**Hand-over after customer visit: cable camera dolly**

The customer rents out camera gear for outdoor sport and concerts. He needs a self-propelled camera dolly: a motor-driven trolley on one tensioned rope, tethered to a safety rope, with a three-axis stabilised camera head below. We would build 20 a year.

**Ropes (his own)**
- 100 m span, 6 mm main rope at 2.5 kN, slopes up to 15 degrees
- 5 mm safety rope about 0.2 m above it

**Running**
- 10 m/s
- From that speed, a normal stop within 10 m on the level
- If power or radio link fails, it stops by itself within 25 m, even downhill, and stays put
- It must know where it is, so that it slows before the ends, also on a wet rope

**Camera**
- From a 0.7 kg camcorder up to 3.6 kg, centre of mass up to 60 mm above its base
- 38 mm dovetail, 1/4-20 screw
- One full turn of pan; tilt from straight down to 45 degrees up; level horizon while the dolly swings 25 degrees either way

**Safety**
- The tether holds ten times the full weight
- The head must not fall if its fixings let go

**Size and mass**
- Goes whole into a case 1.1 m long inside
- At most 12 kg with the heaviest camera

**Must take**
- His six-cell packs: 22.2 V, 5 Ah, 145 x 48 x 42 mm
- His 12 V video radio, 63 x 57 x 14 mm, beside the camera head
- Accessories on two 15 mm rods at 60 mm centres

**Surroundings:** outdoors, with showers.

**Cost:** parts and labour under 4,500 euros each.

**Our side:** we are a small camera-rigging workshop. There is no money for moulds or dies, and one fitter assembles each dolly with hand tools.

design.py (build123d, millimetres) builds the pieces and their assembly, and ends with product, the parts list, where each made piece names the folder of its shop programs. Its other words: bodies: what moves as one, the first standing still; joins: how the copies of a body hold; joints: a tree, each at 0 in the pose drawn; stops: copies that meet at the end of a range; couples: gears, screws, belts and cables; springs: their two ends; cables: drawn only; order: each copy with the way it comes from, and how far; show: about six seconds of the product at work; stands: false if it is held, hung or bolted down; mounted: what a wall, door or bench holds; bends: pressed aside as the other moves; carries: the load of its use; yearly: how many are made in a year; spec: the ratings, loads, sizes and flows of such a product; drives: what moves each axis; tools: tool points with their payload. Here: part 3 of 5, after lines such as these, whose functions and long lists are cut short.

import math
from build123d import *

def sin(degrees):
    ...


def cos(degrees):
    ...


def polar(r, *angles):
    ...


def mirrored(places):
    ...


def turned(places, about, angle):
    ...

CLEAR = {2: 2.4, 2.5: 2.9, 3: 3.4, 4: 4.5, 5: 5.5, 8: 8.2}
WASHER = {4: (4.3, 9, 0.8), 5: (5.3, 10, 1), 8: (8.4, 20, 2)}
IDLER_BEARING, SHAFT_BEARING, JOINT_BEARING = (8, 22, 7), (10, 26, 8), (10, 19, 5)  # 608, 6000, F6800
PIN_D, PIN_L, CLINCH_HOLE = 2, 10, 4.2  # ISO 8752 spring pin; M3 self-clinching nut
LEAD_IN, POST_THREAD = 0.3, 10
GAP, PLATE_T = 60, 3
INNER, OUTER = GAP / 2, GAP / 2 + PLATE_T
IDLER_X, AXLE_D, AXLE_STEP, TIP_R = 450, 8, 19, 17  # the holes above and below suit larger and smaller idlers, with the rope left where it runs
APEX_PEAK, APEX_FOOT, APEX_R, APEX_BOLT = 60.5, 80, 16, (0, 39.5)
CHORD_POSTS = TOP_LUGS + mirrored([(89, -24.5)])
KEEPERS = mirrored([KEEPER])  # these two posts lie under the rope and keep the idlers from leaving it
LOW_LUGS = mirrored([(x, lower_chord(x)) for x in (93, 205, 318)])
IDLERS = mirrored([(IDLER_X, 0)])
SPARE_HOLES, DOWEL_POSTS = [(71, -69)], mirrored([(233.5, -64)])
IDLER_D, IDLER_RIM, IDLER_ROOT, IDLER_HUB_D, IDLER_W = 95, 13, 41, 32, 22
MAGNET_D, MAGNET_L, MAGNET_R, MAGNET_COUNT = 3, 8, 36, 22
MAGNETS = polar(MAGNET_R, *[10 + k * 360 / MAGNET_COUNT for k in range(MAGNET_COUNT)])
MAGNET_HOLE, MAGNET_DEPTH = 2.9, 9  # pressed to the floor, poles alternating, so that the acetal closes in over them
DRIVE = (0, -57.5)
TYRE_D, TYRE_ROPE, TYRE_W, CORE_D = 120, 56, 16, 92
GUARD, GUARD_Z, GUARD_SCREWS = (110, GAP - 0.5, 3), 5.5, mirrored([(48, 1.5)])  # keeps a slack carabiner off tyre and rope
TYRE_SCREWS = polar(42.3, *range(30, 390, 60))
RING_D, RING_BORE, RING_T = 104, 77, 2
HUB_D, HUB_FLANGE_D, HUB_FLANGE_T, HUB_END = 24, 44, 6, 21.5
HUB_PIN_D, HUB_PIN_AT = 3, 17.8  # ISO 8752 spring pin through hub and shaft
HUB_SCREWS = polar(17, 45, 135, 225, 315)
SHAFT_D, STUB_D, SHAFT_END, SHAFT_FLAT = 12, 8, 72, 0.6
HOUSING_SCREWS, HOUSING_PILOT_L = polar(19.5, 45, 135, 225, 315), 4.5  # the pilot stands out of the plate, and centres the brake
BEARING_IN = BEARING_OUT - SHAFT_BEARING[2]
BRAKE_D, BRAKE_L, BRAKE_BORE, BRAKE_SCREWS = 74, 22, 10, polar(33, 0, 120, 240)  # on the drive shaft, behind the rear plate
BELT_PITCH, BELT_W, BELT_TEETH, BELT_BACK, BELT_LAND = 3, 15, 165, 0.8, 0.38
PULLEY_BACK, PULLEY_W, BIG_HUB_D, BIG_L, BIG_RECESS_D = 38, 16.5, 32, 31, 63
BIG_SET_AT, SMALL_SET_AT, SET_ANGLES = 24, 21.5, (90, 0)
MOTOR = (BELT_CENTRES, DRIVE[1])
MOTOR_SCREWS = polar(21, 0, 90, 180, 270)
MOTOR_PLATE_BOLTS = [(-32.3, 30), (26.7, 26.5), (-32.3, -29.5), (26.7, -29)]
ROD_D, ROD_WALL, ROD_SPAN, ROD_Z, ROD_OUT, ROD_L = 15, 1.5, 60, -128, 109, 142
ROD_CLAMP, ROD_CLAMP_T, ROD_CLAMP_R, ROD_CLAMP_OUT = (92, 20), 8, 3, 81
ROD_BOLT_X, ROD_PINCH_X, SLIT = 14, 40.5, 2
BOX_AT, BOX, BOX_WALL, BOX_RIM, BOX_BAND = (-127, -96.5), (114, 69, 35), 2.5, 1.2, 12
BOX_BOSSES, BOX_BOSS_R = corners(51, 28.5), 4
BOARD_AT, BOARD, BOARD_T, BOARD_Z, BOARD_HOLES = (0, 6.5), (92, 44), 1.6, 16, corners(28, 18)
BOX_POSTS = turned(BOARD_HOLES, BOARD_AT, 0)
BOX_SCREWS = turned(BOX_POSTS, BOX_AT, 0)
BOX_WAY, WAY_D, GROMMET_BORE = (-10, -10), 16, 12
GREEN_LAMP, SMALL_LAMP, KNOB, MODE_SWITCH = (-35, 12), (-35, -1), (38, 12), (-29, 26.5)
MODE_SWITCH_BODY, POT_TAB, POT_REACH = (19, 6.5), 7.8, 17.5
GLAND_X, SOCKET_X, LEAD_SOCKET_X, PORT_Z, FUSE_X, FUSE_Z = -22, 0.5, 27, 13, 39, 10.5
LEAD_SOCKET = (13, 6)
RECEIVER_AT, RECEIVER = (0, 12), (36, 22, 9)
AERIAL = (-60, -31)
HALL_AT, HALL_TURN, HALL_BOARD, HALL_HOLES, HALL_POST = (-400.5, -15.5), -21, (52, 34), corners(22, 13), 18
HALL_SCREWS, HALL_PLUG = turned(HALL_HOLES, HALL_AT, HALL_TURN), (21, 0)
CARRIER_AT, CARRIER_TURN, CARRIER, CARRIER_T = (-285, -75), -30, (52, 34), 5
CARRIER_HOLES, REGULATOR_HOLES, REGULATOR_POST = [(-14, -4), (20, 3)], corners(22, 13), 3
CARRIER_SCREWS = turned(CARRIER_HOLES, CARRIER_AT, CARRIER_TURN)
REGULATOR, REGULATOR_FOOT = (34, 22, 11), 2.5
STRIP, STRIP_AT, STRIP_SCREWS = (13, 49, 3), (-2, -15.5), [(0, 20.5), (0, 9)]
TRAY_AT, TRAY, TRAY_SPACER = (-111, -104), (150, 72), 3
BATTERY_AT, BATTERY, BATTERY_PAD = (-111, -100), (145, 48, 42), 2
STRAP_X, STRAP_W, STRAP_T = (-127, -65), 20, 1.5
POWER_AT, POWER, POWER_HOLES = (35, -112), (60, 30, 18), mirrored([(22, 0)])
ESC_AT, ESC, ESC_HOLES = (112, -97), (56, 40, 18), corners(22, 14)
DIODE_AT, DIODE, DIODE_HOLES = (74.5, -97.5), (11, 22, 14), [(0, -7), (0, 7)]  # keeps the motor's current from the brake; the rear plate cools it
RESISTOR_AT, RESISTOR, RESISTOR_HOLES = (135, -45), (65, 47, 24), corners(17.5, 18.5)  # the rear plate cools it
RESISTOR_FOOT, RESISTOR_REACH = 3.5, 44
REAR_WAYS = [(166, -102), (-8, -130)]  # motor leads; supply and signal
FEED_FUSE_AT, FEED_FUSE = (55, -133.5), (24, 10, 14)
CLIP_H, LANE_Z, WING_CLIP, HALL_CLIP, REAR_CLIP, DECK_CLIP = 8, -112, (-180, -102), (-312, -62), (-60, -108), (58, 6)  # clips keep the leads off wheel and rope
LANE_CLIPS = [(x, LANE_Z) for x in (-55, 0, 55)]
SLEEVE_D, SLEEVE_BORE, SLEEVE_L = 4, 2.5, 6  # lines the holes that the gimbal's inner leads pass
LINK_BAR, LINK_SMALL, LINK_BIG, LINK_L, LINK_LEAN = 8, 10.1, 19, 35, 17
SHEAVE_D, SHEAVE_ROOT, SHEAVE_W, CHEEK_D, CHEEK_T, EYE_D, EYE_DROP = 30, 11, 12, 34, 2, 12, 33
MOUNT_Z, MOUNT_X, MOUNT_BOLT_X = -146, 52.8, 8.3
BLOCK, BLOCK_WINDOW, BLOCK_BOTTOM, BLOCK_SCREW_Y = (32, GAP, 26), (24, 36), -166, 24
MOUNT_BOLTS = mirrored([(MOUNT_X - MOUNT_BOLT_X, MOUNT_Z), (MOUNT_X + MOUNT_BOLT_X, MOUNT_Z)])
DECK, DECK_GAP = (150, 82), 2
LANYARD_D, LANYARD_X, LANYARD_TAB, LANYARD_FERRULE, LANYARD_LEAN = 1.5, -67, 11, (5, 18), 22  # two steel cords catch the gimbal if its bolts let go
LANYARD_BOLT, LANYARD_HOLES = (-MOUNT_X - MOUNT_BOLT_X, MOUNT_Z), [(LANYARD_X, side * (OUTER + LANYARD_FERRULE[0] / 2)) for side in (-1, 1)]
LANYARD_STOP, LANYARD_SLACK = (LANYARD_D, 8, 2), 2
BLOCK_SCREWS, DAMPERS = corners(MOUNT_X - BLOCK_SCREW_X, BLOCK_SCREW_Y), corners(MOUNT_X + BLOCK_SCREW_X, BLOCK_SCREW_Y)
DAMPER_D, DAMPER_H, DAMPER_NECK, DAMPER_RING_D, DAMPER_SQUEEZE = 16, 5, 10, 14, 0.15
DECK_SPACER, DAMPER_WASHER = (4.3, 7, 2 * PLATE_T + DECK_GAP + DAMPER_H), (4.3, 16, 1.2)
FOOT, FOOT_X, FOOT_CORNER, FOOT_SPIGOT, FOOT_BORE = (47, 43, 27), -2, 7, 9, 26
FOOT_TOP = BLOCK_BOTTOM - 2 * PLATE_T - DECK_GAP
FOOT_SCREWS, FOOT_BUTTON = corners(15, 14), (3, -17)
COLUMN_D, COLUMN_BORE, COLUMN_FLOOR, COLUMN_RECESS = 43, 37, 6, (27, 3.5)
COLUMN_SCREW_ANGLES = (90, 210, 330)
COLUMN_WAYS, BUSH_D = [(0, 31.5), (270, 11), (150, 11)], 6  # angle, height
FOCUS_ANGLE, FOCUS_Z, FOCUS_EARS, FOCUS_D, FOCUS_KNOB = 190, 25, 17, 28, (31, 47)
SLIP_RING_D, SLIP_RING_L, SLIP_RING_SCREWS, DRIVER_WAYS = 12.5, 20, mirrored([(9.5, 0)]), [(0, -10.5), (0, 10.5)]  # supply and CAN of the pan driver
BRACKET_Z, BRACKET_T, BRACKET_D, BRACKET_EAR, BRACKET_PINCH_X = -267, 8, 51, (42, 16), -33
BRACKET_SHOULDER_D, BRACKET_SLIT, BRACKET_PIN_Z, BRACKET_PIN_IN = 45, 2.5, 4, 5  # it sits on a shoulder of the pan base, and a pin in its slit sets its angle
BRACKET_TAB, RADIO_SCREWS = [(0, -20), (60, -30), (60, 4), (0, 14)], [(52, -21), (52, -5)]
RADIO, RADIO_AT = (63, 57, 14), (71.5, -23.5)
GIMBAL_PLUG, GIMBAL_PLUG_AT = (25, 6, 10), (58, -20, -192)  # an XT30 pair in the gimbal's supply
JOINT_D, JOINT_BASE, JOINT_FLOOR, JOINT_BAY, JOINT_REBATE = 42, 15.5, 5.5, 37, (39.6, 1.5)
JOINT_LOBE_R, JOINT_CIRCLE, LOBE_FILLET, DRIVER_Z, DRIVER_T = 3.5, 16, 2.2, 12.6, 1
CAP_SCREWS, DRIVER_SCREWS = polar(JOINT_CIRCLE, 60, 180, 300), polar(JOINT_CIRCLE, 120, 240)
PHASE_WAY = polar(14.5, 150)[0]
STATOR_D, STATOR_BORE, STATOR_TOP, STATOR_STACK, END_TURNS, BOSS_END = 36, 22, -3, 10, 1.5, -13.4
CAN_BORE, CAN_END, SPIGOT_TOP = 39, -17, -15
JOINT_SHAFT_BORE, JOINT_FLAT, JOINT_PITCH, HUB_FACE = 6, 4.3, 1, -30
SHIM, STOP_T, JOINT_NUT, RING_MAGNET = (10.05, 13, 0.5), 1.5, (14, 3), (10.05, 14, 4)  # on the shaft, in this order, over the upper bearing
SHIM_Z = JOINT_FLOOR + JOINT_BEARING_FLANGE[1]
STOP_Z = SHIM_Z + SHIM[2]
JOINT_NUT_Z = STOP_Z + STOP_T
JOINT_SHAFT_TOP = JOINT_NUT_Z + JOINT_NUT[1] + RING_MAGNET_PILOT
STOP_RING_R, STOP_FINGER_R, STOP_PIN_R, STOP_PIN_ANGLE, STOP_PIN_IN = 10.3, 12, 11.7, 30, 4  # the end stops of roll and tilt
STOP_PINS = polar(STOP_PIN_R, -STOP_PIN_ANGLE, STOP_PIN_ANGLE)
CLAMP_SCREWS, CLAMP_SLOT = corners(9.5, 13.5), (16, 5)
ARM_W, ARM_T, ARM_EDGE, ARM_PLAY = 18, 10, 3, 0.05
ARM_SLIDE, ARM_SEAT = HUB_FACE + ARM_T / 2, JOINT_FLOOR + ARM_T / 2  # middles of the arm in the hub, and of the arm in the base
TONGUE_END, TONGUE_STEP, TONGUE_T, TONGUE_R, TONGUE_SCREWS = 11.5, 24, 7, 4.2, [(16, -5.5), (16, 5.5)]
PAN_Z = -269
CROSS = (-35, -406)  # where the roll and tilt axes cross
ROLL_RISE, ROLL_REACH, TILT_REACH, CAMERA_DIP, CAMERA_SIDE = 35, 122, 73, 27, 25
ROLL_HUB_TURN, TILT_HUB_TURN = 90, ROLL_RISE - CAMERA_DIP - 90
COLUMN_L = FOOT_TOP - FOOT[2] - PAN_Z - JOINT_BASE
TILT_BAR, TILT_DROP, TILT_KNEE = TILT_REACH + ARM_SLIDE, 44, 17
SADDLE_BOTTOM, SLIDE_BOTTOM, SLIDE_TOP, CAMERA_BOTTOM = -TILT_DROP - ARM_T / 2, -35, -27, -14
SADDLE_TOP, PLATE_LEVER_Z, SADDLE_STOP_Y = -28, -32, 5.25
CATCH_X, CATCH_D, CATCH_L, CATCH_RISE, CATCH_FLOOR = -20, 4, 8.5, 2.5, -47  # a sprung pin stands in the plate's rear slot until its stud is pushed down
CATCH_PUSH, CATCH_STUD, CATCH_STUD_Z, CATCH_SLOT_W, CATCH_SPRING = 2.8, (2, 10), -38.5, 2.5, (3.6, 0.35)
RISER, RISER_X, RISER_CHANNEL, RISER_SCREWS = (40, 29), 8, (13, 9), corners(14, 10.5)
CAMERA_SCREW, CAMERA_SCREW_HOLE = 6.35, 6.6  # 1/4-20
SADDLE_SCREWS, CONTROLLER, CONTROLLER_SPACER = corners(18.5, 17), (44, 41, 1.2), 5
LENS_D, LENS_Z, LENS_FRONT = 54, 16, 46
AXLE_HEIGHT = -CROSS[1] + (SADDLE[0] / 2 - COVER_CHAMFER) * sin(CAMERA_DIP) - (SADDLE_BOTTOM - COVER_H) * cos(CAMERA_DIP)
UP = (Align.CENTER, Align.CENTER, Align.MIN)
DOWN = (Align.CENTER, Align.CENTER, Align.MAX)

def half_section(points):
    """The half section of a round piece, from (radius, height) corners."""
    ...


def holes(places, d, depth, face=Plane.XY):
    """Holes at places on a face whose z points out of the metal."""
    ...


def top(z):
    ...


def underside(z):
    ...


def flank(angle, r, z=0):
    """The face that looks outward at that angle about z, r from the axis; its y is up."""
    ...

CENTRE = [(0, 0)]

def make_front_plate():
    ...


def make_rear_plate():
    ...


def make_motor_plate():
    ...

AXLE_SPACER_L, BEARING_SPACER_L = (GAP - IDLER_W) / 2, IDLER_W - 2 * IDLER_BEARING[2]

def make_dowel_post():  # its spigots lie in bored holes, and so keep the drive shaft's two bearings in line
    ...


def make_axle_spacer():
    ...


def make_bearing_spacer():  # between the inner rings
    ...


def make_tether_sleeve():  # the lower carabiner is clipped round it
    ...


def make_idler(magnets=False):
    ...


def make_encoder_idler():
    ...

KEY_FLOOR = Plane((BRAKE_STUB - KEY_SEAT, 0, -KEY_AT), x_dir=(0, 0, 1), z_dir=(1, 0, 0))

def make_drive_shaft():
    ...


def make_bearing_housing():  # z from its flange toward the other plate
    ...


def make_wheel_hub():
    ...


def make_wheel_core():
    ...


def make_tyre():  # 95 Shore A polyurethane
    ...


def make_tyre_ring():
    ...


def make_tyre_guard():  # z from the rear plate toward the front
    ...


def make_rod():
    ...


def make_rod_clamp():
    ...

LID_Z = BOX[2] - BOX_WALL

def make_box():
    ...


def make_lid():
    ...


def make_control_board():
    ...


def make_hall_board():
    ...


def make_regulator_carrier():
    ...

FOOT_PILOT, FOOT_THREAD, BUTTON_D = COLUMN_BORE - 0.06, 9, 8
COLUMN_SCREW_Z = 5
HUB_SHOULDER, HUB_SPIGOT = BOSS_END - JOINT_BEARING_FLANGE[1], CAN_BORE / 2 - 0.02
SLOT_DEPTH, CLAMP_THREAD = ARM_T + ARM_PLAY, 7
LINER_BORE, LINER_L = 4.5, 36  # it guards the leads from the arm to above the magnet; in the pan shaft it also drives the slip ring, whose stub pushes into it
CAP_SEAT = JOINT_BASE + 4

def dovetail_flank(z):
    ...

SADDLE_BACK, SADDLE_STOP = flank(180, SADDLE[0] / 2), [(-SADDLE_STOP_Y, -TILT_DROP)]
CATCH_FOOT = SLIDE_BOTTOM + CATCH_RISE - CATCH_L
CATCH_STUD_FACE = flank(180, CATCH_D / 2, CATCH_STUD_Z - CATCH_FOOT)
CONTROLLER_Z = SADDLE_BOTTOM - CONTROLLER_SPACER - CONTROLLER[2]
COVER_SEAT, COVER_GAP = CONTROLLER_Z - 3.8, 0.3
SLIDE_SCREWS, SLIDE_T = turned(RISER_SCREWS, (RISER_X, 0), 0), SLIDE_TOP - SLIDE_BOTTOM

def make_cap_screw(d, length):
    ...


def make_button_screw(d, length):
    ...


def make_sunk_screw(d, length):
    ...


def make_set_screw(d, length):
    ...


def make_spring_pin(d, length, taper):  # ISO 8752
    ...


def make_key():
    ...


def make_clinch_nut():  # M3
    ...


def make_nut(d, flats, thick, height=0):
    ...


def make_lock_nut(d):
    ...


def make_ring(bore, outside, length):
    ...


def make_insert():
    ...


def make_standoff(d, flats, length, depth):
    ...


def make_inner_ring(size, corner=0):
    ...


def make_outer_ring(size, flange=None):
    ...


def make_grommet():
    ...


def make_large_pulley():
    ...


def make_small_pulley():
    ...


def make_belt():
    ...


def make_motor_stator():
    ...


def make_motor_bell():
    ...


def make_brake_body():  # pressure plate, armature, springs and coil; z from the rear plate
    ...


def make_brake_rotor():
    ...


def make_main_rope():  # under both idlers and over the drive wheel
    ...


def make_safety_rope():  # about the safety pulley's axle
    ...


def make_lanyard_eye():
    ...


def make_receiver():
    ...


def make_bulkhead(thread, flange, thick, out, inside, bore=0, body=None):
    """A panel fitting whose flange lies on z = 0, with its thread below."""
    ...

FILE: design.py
def make_service_socket():  # GX12: its flange lies behind the panel, on z = 0
    with BuildPart() as socket:
        revolve(half_section([(0, -10), (3.2, -10), (3.2, -6.5), (6, -6.5), (6, -2), (7.5, -2), (7.5, 0), (6, 0), (6, 9.5), (4.8, 9.5), (4.8, 1), (0, 1)]), Axis.Z)
        with Locations(*[(x, y, 1) for x, y in polar(2.7, 45, 135, 225, 315)]):
            Cylinder(0.5, 5, align=UP)
    return socket.part


def make_aerial():
    with BuildPart() as whip:
        revolve(half_section([(0, 0), (2.5, 0), (1.8, 10), (1.6, 31), (0, 32)]), Axis.Z)
    return whip.part


def make_lamp(d, height):
    with BuildPart() as lamp:
        Cylinder(d / 2, height, align=UP)
        fillet(lamp.edges().sort_by(Axis.Z)[-1], d / 2 - 0.15)
        Cylinder(d / 2 + 0.4, 1, align=UP)
        Box(3, 0.5, 4, align=DOWN)
    return lamp.part


def make_pot_body():
    lugs = (-5, 0, 5)
    with BuildPart() as body:
        Cylinder(8.25, 8.5, align=DOWN)
        fillet(body.edges().sort_by(Axis.Z)[0], 0.8)
        with Locations((0, 2.5 - POT_REACH / 2, -2.6)):  # the track's board, with the lugs riveted on
            Box(14, POT_REACH - 5, 1.4)
        with Locations(*[(x, -POT_REACH / 2, -3.55) for x in lugs]):
            Box(2.2, POT_REACH, 0.5)
        holes([(x, 1 - POT_REACH) for x in lugs], 1.2, 1, top(-3.05))
        Cylinder(3.5, 7, align=UP)
        chamfer(body.edges().sort_by(Axis.Z)[-1], 0.3)
        with Locations((POT_TAB, 0, 0.5)):
            Box(0.9, 2.4, 2)
        holes(CENTRE, 6.12, 9, top(7.5))
    return body.part


def make_pot_shaft():
    with BuildPart() as shaft:
        with Locations((0, 0, -1.4)):
            Cylinder(3, 21.4, align=UP)
        chamfer(shaft.edges().sort_by(Axis.Z)[-1], 0.5)
        with Locations((0, 1.5, 20)):
            Box(6, 6, 10, align=(Align.CENTER, Align.MIN, Align.MAX), mode=Mode.SUBTRACT)
    return shaft.part


def make_knob():
    with BuildPart() as knob:
        with BuildSketch():
            Circle(5)
            with PolarLocations(5.25, 12):
                Circle(0.65, mode=Mode.SUBTRACT)
        extrude(amount=12)
        with BuildSketch():
            Circle(2.99)
            with Locations((0, 4.5)):
                Rectangle(6, 6, mode=Mode.SUBTRACT)
        extrude(amount=10, mode=Mode.SUBTRACT)
    return knob.part


MODE_TRAVEL = 4


def make_mode_switch():  # z = 0 is the lid's back
    with BuildPart() as body:
        Box(MODE_SWITCH_BODY[0] + 3, MODE_SWITCH_BODY[1] + 1.5, 5, align=DOWN)
        Box(*MODE_SWITCH_BODY, 1, align=UP)
        with Locations((0, 0, -3)):
            Box(4 + MODE_TRAVEL, 3.6, 4, align=UP, mode=Mode.SUBTRACT)
            Box(6 + MODE_TRAVEL, 5.1, 2.1, align=UP, mode=Mode.SUBTRACT)
    return body.part


def make_mode_slider():
    with BuildPart() as slider:
        with Locations((MODE_TRAVEL / 2, 0, -2.95)):
            Box(4, 3.5, 7, align=UP)
            Box(6, 5, 2, align=UP)
    return slider.part


def make_lead_socket():
    with BuildPart() as socket:
        Box(*LEAD_SOCKET, 8, align=DOWN)
        Box(LEAD_SOCKET[0] + 4, LEAD_SOCKET[1] + 4, 2, align=UP)
        Box(LEAD_SOCKET[0] - 3, LEAD_SOCKET[1] - 2, 6, align=UP)
    return socket.part


def make_power_button():
    with BuildPart() as button:
        Cylinder(BUTTON_D / 2 - 0.05, 11, align=DOWN)
        Box(11, 12, 2.5, align=UP)
        fillet(button.edges().group_by(Axis.Z)[-1], 1)
    return button.part


# ================================================================ gimbal parts, bought
def make_joint_stator():
    with BuildPart() as stator:
        with BuildSketch(top(STATOR_TOP)):
            Circle(STATOR_D / 2)
            Circle(STATOR_BORE / 2, mode=Mode.SUBTRACT)
            with PolarLocations(STATOR_D / 2, 12, 15):
                Rectangle(2.4, 1.2, mode=Mode.SUBTRACT)
        extrude(amount=-STATOR_STACK)
    return stator.part


def make_joint_windings():
    with BuildPart() as coils:
        for z in (STATOR_TOP, STATOR_TOP - STATOR_STACK - END_TURNS):
            with BuildSketch(top(z)):
                with PolarLocations(14.8, 12):
                    RectangleRounded(5, 5.4, 1)
            extrude(amount=END_TURNS)
    return coils.part


def make_joint_rotor():
    with BuildPart() as can:
        revolve(half_section([(CAN_BORE / 2, CAN_END), (JOINT_D / 2, CAN_END), (JOINT_D / 2, -0.5), (CAN_BORE / 2, -0.5)]), Axis.Z)
        with BuildSketch(top(STATOR_TOP + 0.5)):  # 14 magnets
            Circle(CAN_BORE / 2 + 0.5)
            Circle(STATOR_D / 2 + 0.3, mode=Mode.SUBTRACT)
            with PolarLocations(CAN_BORE / 2, 14):
                Rectangle(4, 1, mode=Mode.SUBTRACT)
        extrude(amount=-STATOR_STACK - 1)
    return can.part


DRIVER_IN, DRIVER_OUT, DRIVER_SOCKET = (8.8, 0), (-9.3, 0), (2, 6, 3)


def make_joint_driver():
    with BuildPart() as board:
        with BuildSketch():
            Circle(JOINT_BAY / 2 - 0.3)
            Circle(RING_MAGNET[1] / 2 + 0.5, mode=Mode.SUBTRACT)
            with Locations(*CAP_SCREWS):
                Circle(JOINT_LOBE_R + 2, mode=Mode.SUBTRACT)
            with Locations((TONGUE_END - 1, 0)):
                Rectangle(JOINT_D, JOINT_D, align=(Align.MIN, Align.CENTER), mode=Mode.SUBTRACT)
        extrude(amount=DRIVER_T)
        holes(DRIVER_SCREWS, 2.2, DRIVER_T, top(DRIVER_T))
        for x, y, size in ((-7.8, 8.5, (5, 5, 1.1)), (-7.8, -8.5, (5, 5, 0.9)), (*DRIVER_IN, DRIVER_SOCKET), (*DRIVER_OUT, DRIVER_SOCKET), *[(*way, (6, 2, 2)) for way in DRIVER_WAYS]):  # bridge, processor, sockets
            with Locations((x, y, DRIVER_T)):
                Box(*size, align=UP)
        with Locations((0, 10, 0)):  # the angle sensor, beside the ring magnet
            Box(3, 3, 1.2, align=DOWN)
    return board.part


CONTROLLER_WAY, CONTROLLER_SOCKET = 7, 10


def make_gimbal_controller():
    with BuildPart() as board:
        with BuildSketch():
            RectangleRounded(*CONTROLLER[:2], 3)
        extrude(amount=CONTROLLER[2])
        holes(SADDLE_SCREWS, 3.2, CONTROLLER[2], top(CONTROLLER[2]))
        holes(CENTRE, CONTROLLER_WAY, CONTROLLER[2], top(CONTROLLER[2]))  # the lead passes to its socket, on the side that the cover opens
        for x, y, size in ((0, 11, (10, 10, 1.4)), (-11, -4, (4, 4, 1)), (10, 0, (7, 7, 3)), (0, -CONTROLLER_SOCKET, (6, 2, 3))):  # processor, inertial sensor, converter, socket
            with Locations((x, y, 0)):
                Box(*size, align=DOWN)
    return board.part


def make_slip_ring():
    with BuildPart() as capsule:
        with BuildSketch():
            SlotOverall(25, SLIP_RING_D + 1)
        extrude(amount=2.5)
        Cylinder(SLIP_RING_D / 2, SLIP_RING_L, align=UP)
        holes(SLIP_RING_SCREWS, CLEAR[2], 2.5, top(2.5))
        holes(CENTRE, 7.08, SLIP_RING_L - 3, underside(0))
    return capsule.part


SLIP_RING_Z = JOINT_BASE + COLUMN_FLOOR
SLIP_RING_STUB = SLIP_RING_Z - JOINT_SHAFT_TOP + 5


def make_slip_ring_rotor():
    r = LINER_BORE / 2 + 0.1
    with BuildPart() as rotor:
        revolve(half_section([(0, -SLIP_RING_STUB), (r - 0.5, -SLIP_RING_STUB), (r, 1 - SLIP_RING_STUB), (r, 0), (3.5, 0), (3.5, SLIP_RING_L - 3.05), (0, SLIP_RING_L - 3.05)]), Axis.Z)
    return rotor.part


FOCUS_EAR = COLUMN_D / 2 + 3


def make_focus_body():  # z from the column's axis
    with BuildPart() as body:
        with BuildSketch(top(COLUMN_D / 2 - 5)):
            SlotCenterToCenter(2 * FOCUS_EARS, 8, rotation=90)
        extrude(amount=8)
        with Locations((0, 0, COLUMN_D / 2 - 5)):
            Cylinder(FOCUS_D / 2 - 1, FOCUS_KNOB[0] - COLUMN_D / 2 + 4.9, align=UP)
            Cylinder(4, FOCUS_KNOB[1] - COLUMN_D / 2, align=UP)
        Cylinder(COLUMN_D / 2, 3 * FOCUS_D, rotation=(90, 0, 0), mode=Mode.SUBTRACT)
        holes([(0, -FOCUS_EARS), (0, FOCUS_EARS)], CLEAR[2.5], 8, top(FOCUS_EAR))
    return body.part


def make_focus_knob():
    with BuildPart() as knob:
        revolve(half_section([(4.04, FOCUS_KNOB[0]), (FOCUS_D / 2, FOCUS_KNOB[0]), (FOCUS_D / 2, FOCUS_KNOB[1] - 2), (FOCUS_D / 2 - 2, FOCUS_KNOB[1]), (0, FOCUS_KNOB[1]), (0, FOCUS_KNOB[1] - 4.9), (4.04, FOCUS_KNOB[1] - 4.9)]), Axis.Z)
        holes(polar(FOCUS_D / 2 + 0.2, *range(0, 360, 15)), 1.6, 9, top(FOCUS_KNOB[1]))
    return knob.part


# ================================================================ radio and camera, bought; the radio's origin is on the pan axis, at its top face
RADIO_END, RADIO_FRONT = RADIO_AT[0] + RADIO[0] / 2, RADIO_AT[1] - RADIO[1] / 2
RADIO_PACK_AT, RADIO_PACK, RADIO_SOCKET, SMA_D = (79, -14), (26, 46, 42), (67, -7), 6.35
RADIO_AERIALS, SMA_L, WHIP_D = [(-12, -5), (-41, -5)], 5, 7
RADIO_PLUG_AT, RADIO_PLUG = (46, -45), (7, 4, 6)


def make_radio():
    with BuildPart() as case:
        with Locations(RADIO_AT):
            Box(*RADIO, align=DOWN)
        fillet(case.edges(), 2)
        with Locations(RADIO_PACK_AT):  # its battery, standing in its shoe
            Box(*RADIO_PACK, align=UP)
        fillet(case.edges().group_by(Axis.Z)[-1], 4)
        with Locations((RADIO_PACK_AT[0] - RADIO_PACK[0] / 2, RADIO_PACK_AT[1] + 12)):
            Box(9, 30, RADIO_PACK[2] - 4, align=UP)
        holes(RADIO_SCREWS, 3, 7)
        with Locations(RADIO_PLUG_AT):
            Box(*RADIO_PLUG, align=DOWN, mode=Mode.SUBTRACT)
        holes([RADIO_SOCKET], SMA_D, 4, flank(270, -RADIO_FRONT))
        holes(RADIO_AERIALS, SMA_D, SMA_L + 1, flank(0, RADIO_END))
    return case.part


def make_radio_plug():
    with BuildPart() as plug:
        Box(RADIO_PLUG[0] + 0.04, RADIO_PLUG[1] + 0.04, 2 * RADIO_PLUG[2])
        chamfer(plug.edges().group_by(Axis.Z)[0] + plug.edges().group_by(Axis.Z)[-1], 0.5)
    return plug.part


def make_whip(length, upright=0):
    with BuildPart() as whip:
        revolve(half_section([(0, -SMA_L), (SMA_D / 2, -SMA_L), (SMA_D / 2, 0), (WHIP_D / 2, 0), (WHIP_D / 2, length - 1), (WHIP_D / 2 - 1, length), (0, length)]), Axis.Z)
        if upright:  # folded at its knuckle
            with Locations(flank(90, 0, length - 4).location):
                Cone(3, 2.5, upright, align=UP)
            fillet(whip.edges().sort_by(Axis.Y)[-1], 2)
    return whip.part


def make_camera():
    rows = ((-64, 46, 48, 12, 9), (-56, 54, 55, 13.5, 11), (-20, 55, 56, 14, 12), (12, 55, 56, 14, 15), (24, 52, 53, 15, 23))  # x, wide, high, middle, corner
    with BuildPart() as camera:
        for x, wide, high, middle, corner in rows:
            with BuildSketch(Plane.YZ.offset(x)):
                with Locations((0, middle + 0.5)):
                    RectangleRounded(wide, high - 1, corner)
        loft(ruled=True)
        with Locations((-18, 0, CAMERA_BOTTOM)):  # foot
            Box(88, 28, 8, align=UP)
        lens = Plane((0, 0, LENS_Z), x_dir=(0, 1, 0), z_dir=(1, 0, 0))
        r = LENS_D / 2
        revolve(lens * half_section([(0, 20), (r - 2, 20), (r - 2, 28), (r - 0.5, 28), (r - 0.5, 37), (r - 1.5, 37), (r - 1.5, 39), (r, 40), (r, LENS_FRONT), (r - 3, LENS_FRONT),
                                     (r - 7, LENS_FRONT - 3.3), (r - 6.2, LENS_FRONT - 3.3), (r - 6.2, LENS_FRONT - 5), (0, LENS_FRONT - 5)]), Axis(lens.origin, lens.z_dir))
        with BuildSketch(flank(90, 24)):  # the folded monitor and its hinge
            with Locations((23.5, 12)):
                RectangleRounded(63, 43, 3)
            with Locations((-14.5, 11)):
                RectangleRounded(10, 37, 3)
        extrude(amount=9)
        with BuildSketch(flank(90, 33)):
            with Locations((24.5, 12)):
                Rectangle(54, 33)
        extrude(amount=-0.8, mode=Mode.SUBTRACT)
        for x0, x1, y, z, wide, high, corner in ((-77, -60, 0, 2, 34, 28, 4), (-72, -50, 2, 31, 24, 17, 5), (-59, -33, 0, 51, 25, 17, 3), (-50, -38, 0, 42, 16, 6, 1),  # battery, eyepiece, lens control on its shoe
                                                 (-48, 10, -51, 4, 11, 24, 5), (-48, -40, -37, 3, 26, 16, 3), (2, 10, -37, 3, 26, 16, 3),  # hand strap
                                                 (-6, 16, 16, 55, 14, 7, 3), (0, 7, 12, 46, 6, 14, 2)):  # infrared remote
            with BuildSketch(Plane.YZ.offset(x0)):
                with Locations((y, z)):
                    RectangleRounded(wide, high, corner)
            extrude(amount=x1 - x0)
        holes([(RISER_X, 0)], CAMERA_SCREW, 6.5, underside(CAMERA_BOTTOM))
    return camera.part


def make_camera_lens():
    with BuildPart() as glass:
        Cylinder(LENS_D / 2 - 6.2, 1.5, align=UP)
    return glass.part


def make_camera_screen():
    with BuildPart() as screen:
        with BuildSketch(flank(90, 32.2)):
            with Locations((24.5, 12)):
                Rectangle(53.8, 32.8)
        extrude(amount=0.6)
    return screen.part


# ================================================================ where the pieces stand
DOLLY = Pos(0, 0, AXLE_HEIGHT)
OVER = Rot(180, 0, 0)


def front(places, y=-OUTER, turn=0):
    """Places (x, height) at the depth y, with z toward the front."""
    return [DOLLY * Pos(x, y, z) * Rot(90, 0, 0) * Rot(0, 0, turn) for x, z in places]


def rear(places, y=OUTER, turn=0):
    return [DOLLY * Pos(x, y, z) * Rot(-90, 0, 0) * Rot(0, 0, -turn) for x, z in places]


def both(places, y=OUTER):
    return front(places, -y) + rear(places, y)


def on(bases, places=CENTRE, z=0, turn=Rot(0, 0, 0)):
    return [base * Pos(x, y, z) * turn for base in bases for x, y in places]


def out_of(bases, angle, r, z=0, places=CENTRE):
    return on([base * flank(angle, r, z).location for base in bases], places)


AXLES = IDLERS + [APEX_BOLT]
WHEEL, BIG_PULLEY, SMALL_PULLEY = front([DRIVE], 0), front([DRIVE], -PULLEY_BACK), front([MOTOR], -PULLEY_BACK)
IN_BOX, ON_CARRIER = front([BOX_AT]), front([CARRIER_AT], -OUTER - CARRIER_T, CARRIER_TURN)
ROD_BOLTS, TRAY_FACE = mirrored([(ROD_BOLT_X, ROD_Z)]), OUTER + TRAY_SPACER + PLATE_T
ROD_CLAMPS = front([(0, ROD_Z)]) + front([(0, ROD_Z)], -ROD_CLAMP_OUT)
ON_BRAKE, RESISTOR_BOLTS = rear([DRIVE]), turned(RESISTOR_HOLES, RESISTOR_AT, 0)
ON_POWER, POT = rear([POWER_AT]), on(IN_BOX, [KNOB], LID_Z, Rot(0, 0, -90))

LINK_TOP = APEX_BOLT[1] + LINK_L * cos(LINK_LEAN) + LINK_BIG
TETHER_X, UPPER_LINK_Z = -LINK_L * sin(LINK_LEAN), LINK_TOP - LINK_BAR - 0.05 + LINK_SMALL
SHEAVE = (TETHER_X, UPPER_LINK_Z + LINK_L + LINK_BIG + (EYE_D - LINK_BAR) / 2 - 0.3 + EYE_DROP)
LINKS = front([APEX_BOLT], 0, LINK_LEAN) + [DOLLY * Plane((TETHER_X, 0, UPPER_LINK_Z), x_dir=(0, -1, 0), z_dir=(-1, 0, 0)).location]

PAN = DOLLY * Pos(0, 0, PAN_Z)
COLUMN, ON_FOOT, BRACKET = PAN * Pos(0, 0, JOINT_BASE), DOLLY * Pos(0, 0, FOOT_TOP), DOLLY * Pos(0, 0, BRACKET_Z)
AXES = DOLLY * Pos(CROSS[0], 0, CROSS[1])
ROLL = AXES * Plane((0, 0, 0), x_dir=(-sin(ROLL_RISE), 0, cos(ROLL_RISE)), z_dir=(cos(ROLL_RISE), 0, sin(ROLL_RISE))).offset(ROLL_REACH).location
TILT = AXES * Plane((0, TILT_REACH, 0), x_dir=(cos(ROLL_RISE), 0, sin(ROLL_RISE)), z_dir=(0, 1, 0)).location
BASES, HUBS = [PAN, ROLL, TILT], [PAN, ROLL * Rot(0, 0, ROLL_HUB_TURN), TILT * Rot(0, 0, TILT_HUB_TURN)]
AIM = AXES * Rot(0, 0, 180) * Rot(0, CAMERA_DIP, 0)
CAMERA = AIM * Pos(0, CAMERA_SIDE, 0)
ARMS = on(BASES[1:], z=ARM_SEAT, turn=Rot(90, 0, 0)) + [AIM * Plane((0, 0, -TILT_DROP), x_dir=(0, -1, 0), z_dir=(1, 0, 0)).location]
CLAMPS = on(HUBS, z=HUB_FACE, turn=OVER) + on([CAMERA], z=SADDLE_BOTTOM, turn=Rot(0, 0, 90) * OVER)
JOINT_BEARINGS = [place for base in BASES for place in on([base], z=SHIM_Z - JOINT_BEARING[2]) + on([base], z=HUB_SHOULDER + JOINT_BEARING[2], turn=OVER)]
CATCH = on([CAMERA], [(CATCH_X, 0)], CATCH_FOOT)
FOCUS = out_of([COLUMN], FOCUS_ANGLE, 0, FOCUS_Z)
PORTS = [(GLAND_X, PORT_Z), (SOCKET_X, PORT_Z)]

AT = {
    "Main rope": [DOLLY],
    "Safety rope": [DOLLY * Pos(SHEAVE[0], 0, SHEAVE[1])],
    "Front plate": front(CENTRE, -INNER),
    "Rear plate": front(CENTRE, OUTER),
    "Chord post": front(CHORD_POSTS, INNER),
    "Chord washer": both(CHORD_POSTS),
    "Chord screw": both(CHORD_POSTS, OUTER + WASHER[4][2]),
    "Lug post": front(LOW_LUGS, INNER),
    "Rope keeper": front(KEEPERS, INNER),
    "Lug screw": both(LOW_LUGS + KEEPERS),
    "Keel post": front([(0, MOUNT_Z)], INNER),
    "Dowel post": front(DOWEL_POSTS, 0),
    "Keel washer": both([place for place in MOUNT_BOLTS + [(0, MOUNT_Z)] if place != LANYARD_BOLT]),
    "Lanyard eye": front([LANYARD_BOLT], turn=LANYARD_LEAN) + rear([LANYARD_BOLT], turn=LANYARD_LEAN),
    "Lanyard stop": on([ON_FOOT], LANYARD_HOLES, -LANYARD_SLACK, OVER),
    "Keel screw": both(MOUNT_BOLTS + [(0, MOUNT_Z)], OUTER + WASHER[5][2]),
    "Encoder idler": front(IDLERS[:1], 0),
    "Idler": front(IDLERS[1:], 0),
    "Encoder magnet": on(front(IDLERS[:1], 0), MAGNETS, IDLER_RIM / 2 - MAGNET_DEPTH),
    "Idler bearing outer": both(IDLERS, BEARING_SPACER_L / 2),
    "Idler bearing inner": both(IDLERS, BEARING_SPACER_L / 2),
    "Bearing spacer": front(IDLERS, BEARING_SPACER_L / 2),
    "Axle spacer": both(IDLERS, IDLER_W / 2),
    "Tether sleeve": front([APEX_BOLT], INNER),
    "Axle bolt": rear(AXLES, OUTER + WASHER[8][2]),
    "Axle washer": both(AXLES),
    "Axle nut": front(AXLES, -OUTER - WASHER[8][2]),
    # drive
    "Drive shaft": WHEEL,
    "Bearing housing": rear([DRIVE], -INNER) + front([DRIVE], INNER),
    "Housing screw": front(turned(HOUSING_SCREWS, DRIVE, 0)),
    "Rear housing screw": rear(turned(HOUSING_SCREWS, DRIVE, 0)),
    "Shaft bearing outer": both([DRIVE], BEARING_IN),
    "Shaft bearing inner": both([DRIVE], BEARING_IN),
    "Wheel hub": WHEEL,
    "Wheel core": WHEEL,
    "Tyre": WHEEL,
    "Tyre ring": both([DRIVE], TYRE_W / 2),
    "Hub screw": on(WHEEL, HUB_SCREWS, TYRE_W / 2),
    "Tyre screw": on(WHEEL, TYRE_SCREWS, TYRE_W / 2 + RING_T),
    "Tyre nut": on(WHEEL, TYRE_SCREWS, -TYRE_W / 2 - RING_T, OVER),
    "Hub pin": out_of(WHEEL, 90, HUB_D / 2, -HUB_PIN_AT),
    "Tyre guard": front(CENTRE, INNER),
    "Guard insert": rear(GUARD_SCREWS, INNER),
    "Guard screw": rear(GUARD_SCREWS),
    "Brake key": [WHEEL[0] * KEY_FLOOR.location],
    "Brake body": ON_BRAKE,
    "Brake rotor": ON_BRAKE,
    "Brake screw": on(ON_BRAKE, BRAKE_SCREWS, BRAKE_L),
    "Brake nut": front(turned(BRAKE_SCREWS, DRIVE, 0), INNER),
    "Motor set screw": [place for angle, flat in zip(SET_ANGLES, (SHAFT_FLAT, 0)) for place in out_of(SMALL_PULLEY, angle, STUB_D / 2 - flat + 5, SMALL_SET_AT)],
    "Pulley set screw": [place for angle in SET_ANGLES for place in out_of(BIG_PULLEY, angle, STUB_D / 2 - SHAFT_FLAT + 12, BIG_SET_AT)],
    "Large pulley": BIG_PULLEY,
    "Small pulley": SMALL_PULLEY,
    "Belt": on(BIG_PULLEY, z=(PULLEY_W - BELT_W) / 2),
    "Motor plate": front([MOTOR]),
    "Motor stator": front([MOTOR]),
    "Motor bell": front([MOTOR]),
    "Motor screw": on(front([MOTOR]), MOTOR_SCREWS, PLATE_T),
    "Motor plate washer": on(front([MOTOR]), MOTOR_PLATE_BOLTS, PLATE_T),
    "Motor plate bolt": on(front([MOTOR]), MOTOR_PLATE_BOLTS, PLATE_T + WASHER[4][2]),
    "Motor plate nut": on(front([MOTOR]), MOTOR_PLATE_BOLTS, -PLATE_T, OVER),
    # rods
    "Rod": front(mirrored([(ROD_SPAN / 2, ROD_Z)]), ROD_L - ROD_OUT),
    "Rod clamp": ROD_CLAMPS,
    "Rod pinch screw": out_of(ROD_CLAMPS, 270, ROD_CLAMP[1] / 2, ROD_CLAMP_T / 2, mirrored([(ROD_PINCH_X, 0)])),
    "Rod clamp washer": on(ROD_CLAMPS, mirrored([(ROD_BOLT_X, 0)]), ROD_CLAMP_T),
    "Rod clamp bolt": on(ROD_CLAMPS[:1], mirrored([(ROD_BOLT_X, 0)]), ROD_CLAMP_T + WASHER[4][2]),
    "Accessory bolt": on(ROD_CLAMPS[1:], mirrored([(ROD_BOLT_X, 0)]), ROD_CLAMP_T + WASHER[4][2]),
    "Rod clamp nut": rear(ROD_BOLTS, -INNER) + rear(ROD_BOLTS, -ROD_CLAMP_OUT),
    # control box
    "Box": IN_BOX,
    "Lid": on(IN_BOX, z=LID_Z),

    "Insert": rear(BOX_SCREWS, -OUTER) + on(IN_BOX, BOX_POSTS, BOARD_Z) + on(IN_BOX, BOX_BOSSES, LID_Z),
    "Box screw": rear(BOX_SCREWS, -INNER),
    "Lid screw": on(IN_BOX, BOX_BOSSES, BOX[2]),
    "Control board": on(IN_BOX, [BOARD_AT], BOARD_Z),
    "Board screw": on(IN_BOX, BOX_POSTS, BOARD_Z + BOARD_T),
    "Receiver": on(IN_BOX, [RECEIVER_AT], BOX_WALL),
    "Green lamp": on(IN_BOX, [GREEN_LAMP], LID_Z - 1),
    "Link lamp": on(IN_BOX, [SMALL_LAMP], LID_Z - 1),
    "Potentiometer body": POT,
    "Potentiometer shaft": POT,
    "Potentiometer nut": on(IN_BOX, [KNOB], BOX[2]),
    "Speed knob": on(POT, z=10),
    "Mode switch": on(IN_BOX, [MODE_SWITCH], LID_Z),
    "Mode slider": on(IN_BOX, [MODE_SWITCH], LID_Z),
    "Gland": out_of(IN_BOX, 270, BOX[1] / 2, places=PORTS[:1]),
    "Gland nut": on(out_of(IN_BOX, 270, BOX[1] / 2, places=PORTS[:1]), z=-BOX_WALL, turn=OVER),
    "Service socket": out_of(IN_BOX, 270, BOX[1] / 2 - BOX_WALL, places=PORTS[1:]),
    "Service socket nut": out_of(IN_BOX, 270, BOX[1] / 2, places=PORTS[1:]),
    "Lead socket": out_of(IN_BOX, 270, BOX[1] / 2, places=[(LEAD_SOCKET_X, PORT_Z)]),
    "Fuse holder": out_of(IN_BOX, 90, BOX[1] / 2, places=[(-FUSE_X, FUSE_Z)]),
    "Fuse holder nut": on(out_of(IN_BOX, 90, BOX[1] / 2, places=[(-FUSE_X, FUSE_Z)]), z=-BOX_WALL, turn=OVER * Rot(0, 0, 30)),
    "Aerial socket": front([AERIAL]),
    "Aerial": front([AERIAL], -OUTER - 9),
    "Aerial nut": rear([AERIAL], -INNER),
    "Grommet": front(turned([BOX_WAY], BOX_AT, 0), -INNER) + front(REAR_WAYS, OUTER),
    # sensors and supply
    "Hall post": rear(HALL_SCREWS, -INNER),
    "Hall board": rear([HALL_AT], HALL_POST - INNER, HALL_TURN),
    "Hall screw": front(HALL_SCREWS) + rear(HALL_SCREWS, HALL_POST + BOARD_T - INNER),
    "Regulator carrier": on(ON_CARRIER, z=-CARRIER_T),
    "Carrier bolt": on(ON_CARRIER, CARRIER_HOLES),
    "Carrier nut": rear(CARRIER_SCREWS, -INNER),
    "Regulator spacer": on(ON_CARRIER, REGULATOR_HOLES),
    "Regulator": on(ON_CARRIER, z=REGULATOR_POST),
    "Regulator screw": on(ON_CARRIER, REGULATOR_HOLES, REGULATOR_POST + REGULATOR_FOOT),
    "Tie strip": on(ON_CARRIER, [STRIP_AT], REGULATOR_POST + REGULATOR[2]),
    "Strip screw": on(ON_CARRIER, turned(STRIP_SCREWS, STRIP_AT, 0), REGULATOR_POST + REGULATOR[2] + STRIP[2]),
    "Battery tray": front([TRAY_AT], TRAY_FACE),
    "Tray spacer": rear(BOX_SCREWS),
    "Tray screw": rear(BOX_SCREWS, TRAY_FACE),
    "Tray nut": front(BOX_SCREWS, INNER),
    "Battery pad": rear([BATTERY_AT], TRAY_FACE),
    "Battery": rear([BATTERY_AT], TRAY_FACE + BATTERY_PAD),
    "Battery strap": rear([(x, BATTERY_AT[1]) for x in STRAP_X], TRAY_FACE + BATTERY_PAD),
    "Power switch": ON_POWER,
    "Stop button": on(ON_POWER, [(16, 0)], POWER[2]),
    "Battery plug": out_of(ON_POWER, 180, POWER[0] / 2, POWER[2] / 2),
    "Feed fuse": rear([FEED_FUSE_AT]),
    "Cable clip": rear(LANE_CLIPS + [WING_CLIP, HALL_CLIP], -INNER) + front([REAR_CLIP], INNER) + on([ON_FOOT], [DECK_CLIP], turn=OVER),
    "Speed controller": rear([ESC_AT]),
    "Blocking diode": rear([DIODE_AT]),
    "Brake resistor": rear([RESISTOR_AT]),
    "Resistor bolt": front(RESISTOR_BOLTS, INNER),
    "Resistor nut": rear(RESISTOR_BOLTS, OUTER + RESISTOR_FOOT),
    "Unit screw": front(turned(POWER_HOLES, POWER_AT, 0) + turned(ESC_HOLES, ESC_AT, 0) + turned(DIODE_HOLES, DIODE_AT, 0), INNER),
    # tether
    "Carabiner": LINKS,
    "Carabiner gate": LINKS,
    "Carabiner sleeve": LINKS,
    "Safety pulley": front([SHEAVE], 0),
    "Safety pulley axle": front([SHEAVE], 0),
    "Safety sheave": front([SHEAVE], 0),
    # gimbal mount and column
    "Mount block": on([DOLLY], mirrored([(MOUNT_X, 0)]), BLOCK_BOTTOM),
    "Gimbal plate": on([DOLLY], z=BLOCK_BOTTOM, turn=OVER) + [ON_FOOT],
    "Damping bush": on([ON_FOOT], DAMPERS),
    "Damping ring": on([ON_FOOT], DAMPERS, PLATE_T - DECK_GAP * DAMPER_SQUEEZE / 2),
    "Deck spacer": on([ON_FOOT], DAMPERS, -DAMPER_H),
    "Damper washer": on([ON_FOOT], DAMPERS, -DAMPER_H, OVER),
    "Gimbal plate screw": on([DOLLY], BLOCK_SCREWS, BLOCK_BOTTOM - PLATE_T, OVER) + on([ON_FOOT], FOOT_SCREWS, PLATE_T),
    "Gimbal bolt": on([ON_FOOT], DAMPERS, -DAMPER_H - DAMPER_WASHER[2], OVER),
    "Foot": [ON_FOOT],
    "Power button": out_of([ON_FOOT], 270, FOOT[1] / 2, places=[FOOT_BUTTON]),
    "Column": [COLUMN],
    "Column screw": [place for angle in COLUMN_SCREW_ANGLES for place in out_of([COLUMN], angle, COLUMN_D / 2, COLUMN_L - COLUMN_SCREW_Z)],
    "Column floor screw": on([COLUMN], CAP_SCREWS, COLUMN_FLOOR),
    "Cable bush": [place for angle, height in COLUMN_WAYS for place in out_of([COLUMN], angle, COLUMN_D / 2, height)],
    "Slip ring": on([PAN], z=SLIP_RING_Z),
    "Slip ring rotor": on([PAN], z=SLIP_RING_Z),
    "Slip ring screw": on([PAN], SLIP_RING_SCREWS, SLIP_RING_Z + 2.5),
    "Focus wheel body": FOCUS,
    "Focus wheel": FOCUS,
    "Focus wheel screw": on(FOCUS, [(0, -FOCUS_EARS), (0, FOCUS_EARS)], FOCUS_EAR),
    "Radio bracket": [BRACKET],
    "Bracket pin": out_of([PAN], 180, JOINT_D / 2 - BRACKET_PIN_IN + PIN_L, BRACKET_PIN_Z),
    "Thumb screw": out_of([BRACKET], 270, BRACKET_EAR[1] / 2, BRACKET_T / 2, [(BRACKET_PINCH_X, 0)]),
    "Radio": [BRACKET],
    "Straight aerial": out_of([BRACKET], 0, RADIO_END, places=RADIO_AERIALS[:1]),
    "Folded aerial": out_of([BRACKET], 0, RADIO_END, places=RADIO_AERIALS[1:]),
    "Radio socket": out_of([BRACKET], 270, -RADIO_FRONT, places=[RADIO_SOCKET]),
    "Radio screw": on([BRACKET], RADIO_SCREWS, BRACKET_T),
    "Radio plug": on([BRACKET], [RADIO_PLUG_AT]),
    "Gimbal plug": [DOLLY * Pos(*GIMBAL_PLUG_AT)],
    # gimbal joints: pan, roll, tilt
    "Pan base": BASES[:1],
    "Joint base": BASES[1:],
    "Joint stator": BASES,
    "Joint windings": BASES,
    "Joint rotor": HUBS,
    "Joint hub": HUBS,
    "Joint bearing outer": JOINT_BEARINGS,
    "Joint bearing inner": JOINT_BEARINGS,
    "Joint spacer": on(HUBS, z=HUB_SHOULDER + JOINT_BEARING[2]),
    "Shaft liner": on(HUBS, z=HUB_FACE + SLOT_DEPTH),
    "Joint shim": on(HUBS, z=SHIM_Z),
    "Tilt stop": on(HUBS[::2], z=STOP_Z),
    "Roll stop": on(HUBS[1:2], z=STOP_Z),
    "Stop pin": on(BASES[1:], STOP_PINS, JOINT_FLOOR - STOP_PIN_IN + PIN_L, Rot(0, 0, 90)),
    "Joint nut": on(HUBS, z=JOINT_NUT_Z),
    "Ring magnet": on(HUBS, z=JOINT_NUT_Z + JOINT_NUT[1]),
    "Lead sleeve": on(BASES, [PHASE_WAY], (JOINT_FLOOR - SLEEVE_L) / 2) + on([COLUMN], DRIVER_WAYS, 1.5) + on(FOCUS, z=COLUMN_D / 2 - SLEEVE_L - 0.2),
    "Joint driver": on(BASES, z=DRIVER_Z),
    "Driver screw": on(BASES, DRIVER_SCREWS, DRIVER_Z + DRIVER_T),
    "Joint cap": BASES[1:],
    "Cap screw": on(BASES[1:], CAP_SCREWS, CAP_SEAT),
    "Tongue screw": on(BASES[1:], TONGUE_SCREWS, JOINT_FLOOR + TONGUE_T),
    "Clamp plate": CLAMPS,
    "Clamp screw": on(CLAMPS, CLAMP_SCREWS, PLATE_T),
    "Lever": on(out_of(HUBS, 270, ARM_W / 2, ARM_SLIDE), turn=Rot(0, 0, 205)),
    "Long lever": out_of([CAMERA], 0, ARM_W / 2, -TILT_DROP),
    "Plate lever": out_of([CAMERA], 90, dovetail_flank(PLATE_LEVER_Z), PLATE_LEVER_Z),
    "Arm stop screw": out_of(HUBS, 90, JOINT_D / 2, ARM_SLIDE),
    "Saddle stop screw": on([CAMERA * SADDLE_BACK.location], SADDLE_STOP),
    "Pan arm": ARMS[:1],
    "Pan arm cover": ARMS[:1],
    "Roll arm": ARMS[1:2],
    "Roll arm cover": ARMS[1:2],
    "Tilt arm": ARMS[2:],
    "Tilt arm cover": ARMS[2:],
    # camera carrier
    "Saddle": [CAMERA],
    "Catch pin": CATCH,
    "Catch stud": on([CATCH[0] * CATCH_STUD_FACE.location], z=CATCH_STUD[1] - CATCH_D + 0.2),
    "Catch spring": on([CAMERA], [(CATCH_X, 0)], CATCH_FLOOR),
    "Controller spacer": on([CAMERA], SADDLE_SCREWS, SADDLE_BOTTOM, OVER),
    "Gimbal controller": on([CAMERA], z=CONTROLLER_Z),
    "Controller cover": [CAMERA],
    "Cover screw": on([CAMERA], SADDLE_SCREWS, COVER_SEAT, OVER),
    "Camera plate": [CAMERA],
    "Riser": on([CAMERA], [(RISER_X, 0)], SLIDE_TOP),
    "Riser screw": on([CAMERA], SLIDE_SCREWS, SLIDE_BOTTOM, OVER),
    "Camera screw": on([CAMERA], [(RISER_X, 0)], SLIDE_TOP + RISER_CHANNEL[1], OVER),
    "Camera": [CAMERA],
    "Camera lens": out_of([CAMERA], 0, LENS_FRONT - 5, LENS_Z),
    "Camera screen": [CAMERA],
}


def placed(name, piece):
    return [place * piece for place in AT[name]]


if __name__ == "__main__":
    assembly = Compound(children=[
        *placed("Main rope", make_main_rope()),  # Main rope
        *placed("Safety rope", make_safety_rope()),  # Safety rope
        *placed("Front plate", make_front_plate()),  # Front plate
        *placed("Rear plate", make_rear_plate()),  # Rear plate
        *placed("Chord post", make_standoff(4, 7, GAP, POST_THREAD)),  # Chord post
        *placed("Chord washer", make_ring(*WASHER[4])),  # Chord washer
        *placed("Chord screw", make_button_screw(4, 10)),  # Chord screw
        *placed("Lug post", make_standoff(3, 5.5, GAP, POST_THREAD)),  # Lug post
        *placed("Rope keeper", make_standoff(3, 5.5, GAP, POST_THREAD)),  # Rope keeper
        *placed("Lug screw", make_button_screw(3, 8)),  # Lug screw
        *placed("Keel post", make_standoff(5, 8, GAP, POST_THREAD)),  # Keel post
        *placed("Dowel post", make_dowel_post()),  # Dowel post
        *placed("Keel washer", make_ring(*WASHER[5])),  # Keel washer
        *placed("Lanyard eye", make_lanyard_eye()),  # Lanyard eye
        *placed("Lanyard stop", make_ring(*LANYARD_STOP)),  # Lanyard stop
        *placed("Keel screw", make_button_screw(5, 12)),  # Keel screw
        *placed("Encoder idler", make_encoder_idler()),  # Encoder idler
        *placed("Idler", make_idler()),  # Idler
        *placed("Encoder magnet", make_ring(0, MAGNET_D, MAGNET_L)),  # Encoder magnet
        *placed("Idler bearing outer", make_outer_ring(IDLER_BEARING)),  # Idler bearing outer
        *placed("Idler bearing inner", make_inner_ring(IDLER_BEARING)),  # Idler bearing inner
        *placed("Bearing spacer", make_bearing_spacer()),  # Bearing spacer
        *placed("Axle spacer", make_axle_spacer()),  # Axle spacer
        *placed("Tether sleeve", make_tether_sleeve()),  # Tether sleeve
        *placed("Axle bolt", make_cap_screw(AXLE_D, 80)),  # Axle bolt
        *placed("Axle washer", make_ring(*WASHER[8])),  # Axle washer
        *placed("Axle nut", make_lock_nut(AXLE_D)),  # Axle nut
        *placed("Drive shaft", make_drive_shaft()),  # Drive shaft
        *placed("Bearing housing", make_bearing_housing()),  # Bearing housing
        *placed("Housing screw", make_button_screw(3, 8)),  # Housing screw
        *placed("Rear housing screw", make_sunk_screw(3, 8)),  # Rear housing screw
        *placed("Shaft bearing outer", make_outer_ring(SHAFT_BEARING)),  # Shaft bearing outer
        *placed("Shaft bearing inner", make_inner_ring(SHAFT_BEARING)),  # Shaft bearing inner
        *placed("Wheel hub", make_wheel_hub()),  # Wheel hub
        *placed("Wheel core", make_wheel_core()),  # Wheel core
        *placed("Tyre", make_tyre()),  # Tyre
        *placed("Tyre ring", make_tyre_ring()),  # Tyre ring
        *placed("Hub screw", make_cap_screw(3, 20)),  # Hub screw
        *placed("Tyre screw", make_cap_screw(3, 25)),  # Tyre screw
        *placed("Tyre nut", make_lock_nut(3)),  # Tyre nut
        *placed("Hub pin", make_spring_pin(HUB_PIN_D, HUB_D, 0.6)),  # Hub pin
        *placed("Tyre guard", make_tyre_guard()),  # Tyre guard
        *placed("Guard insert", make_insert()),  # Guard insert
        *placed("Guard screw", make_button_screw(3, 8)),  # Guard screw
        *placed("Brake key", make_key()),  # Brake key
        *placed("Brake body", make_brake_body()),  # Brake body
        *placed("Brake rotor", make_brake_rotor()),  # Brake rotor
        *placed("Brake screw", make_cap_screw(3, 30)),  # Brake screw
        *placed("Brake nut", make_clinch_nut()),  # Brake nut
        *placed("Motor set screw", make_set_screw(4, 5)),  # Motor set screw
        *placed("Pulley set screw", make_set_screw(5, 12)),  # Pulley set screw
        *placed("Large pulley", make_large_pulley()),  # Large pulley
        *placed("Small pulley", make_small_pulley()),  # Small pulley
        *placed("Belt", make_belt()),  # Belt
        *placed("Motor plate", make_motor_plate()),  # Motor plate
        *placed("Motor stator", make_motor_stator()),  # Motor stator
        *placed("Motor bell", make_motor_bell()),  # Motor bell
        *placed("Motor screw", make_button_screw(4, 8)),  # Motor screw
        *placed("Motor plate washer", make_ring(*WASHER[4])),  # Motor plate washer
        *placed("Motor plate bolt", make_button_screw(4, 16)),  # Motor plate bolt
        *placed("Motor plate nut", make_lock_nut(4)),  # Motor plate nut
        *placed("Rod", make_rod()),  # Rod
        *placed("Rod clamp", make_rod_clamp()),  # Rod clamp
        *placed("Rod pinch screw", make_cap_screw(3, 20)),  # Rod pinch screw
        *placed("Rod clamp washer", make_ring(*WASHER[4])),  # Rod clamp washer
        *placed("Rod clamp bolt", make_button_screw(4, 20)),  # Rod clamp bolt
        *placed("Accessory bolt", make_button_screw(4, 16)),  # Accessory bolt
        *placed("Rod clamp nut", make_lock_nut(4)),  # Rod clamp nut
        *placed("Box", make_box()),  # Box
        *placed("Lid", make_lid()),  # Lid
        *placed("Insert", make_insert()),  # Insert
        *placed("Box screw", make_button_screw(3, 8)),  # Box screw
        *placed("Lid screw", make_sunk_screw(3, 8)),  # Lid screw
        *placed("Control board", make_control_board()),  # Control board
        *placed("Board screw", make_button_screw(3, 6)),  # Board screw
        *placed("Receiver", make_receiver()),  # Receiver
        *placed("Green lamp", make_lamp(5, 8.6)),  # Green lamp
        *placed("Link lamp", make_lamp(3, 5.2)),  # Link lamp
        *placed("Potentiometer body", make_pot_body()),  # Potentiometer body
        *placed("Potentiometer shaft", make_pot_shaft()),  # Potentiometer shaft
        *placed("Potentiometer nut", make_nut(7, 10, 2)),  # Potentiometer nut
        *placed("Speed knob", make_knob()),  # Speed knob
        *placed("Mode switch", make_mode_switch()),  # Mode switch
        *placed("Mode slider", make_mode_slider()),  # Mode slider
        *placed("Gland", make_bulkhead(12, 14, 4.6, 19, 6, 5, 13.5)),  # Gland
        *placed("Gland nut", make_nut(12, 15, 2.8)),  # Gland nut
        *placed("Service socket", make_service_socket()),  # Service socket
        *placed("Service socket nut", make_nut(12, 14, 2)),  # Service socket nut
        *placed("Lead socket", make_lead_socket()),  # Lead socket
        *placed("Fuse holder", make_bulkhead(10, 13, 2, 15, 18, 0, 13)),  # Fuse holder
        *placed("Fuse holder nut", make_nut(10, 13, 2.5)),  # Fuse holder nut
        *placed("Aerial socket", make_bulkhead(SMA_D, 8, 2, 9, 8)),  # Aerial socket
        *placed("Aerial", make_aerial()),  # Aerial
        *placed("Aerial nut", make_nut(SMA_D, 8, 2)),  # Aerial nut
        *placed("Grommet", make_grommet()),  # Grommet
        *placed("Hall post", make_standoff(2.5, 5, HALL_POST, 7)),  # Hall post
        *placed("Hall board", make_hall_board()),  # Hall board
        *placed("Hall screw", make_button_screw(2.5, 8)),  # Hall screw
        *placed("Regulator carrier", make_regulator_carrier()),  # Regulator carrier
        *placed("Carrier bolt", make_button_screw(3, 16)),  # Carrier bolt
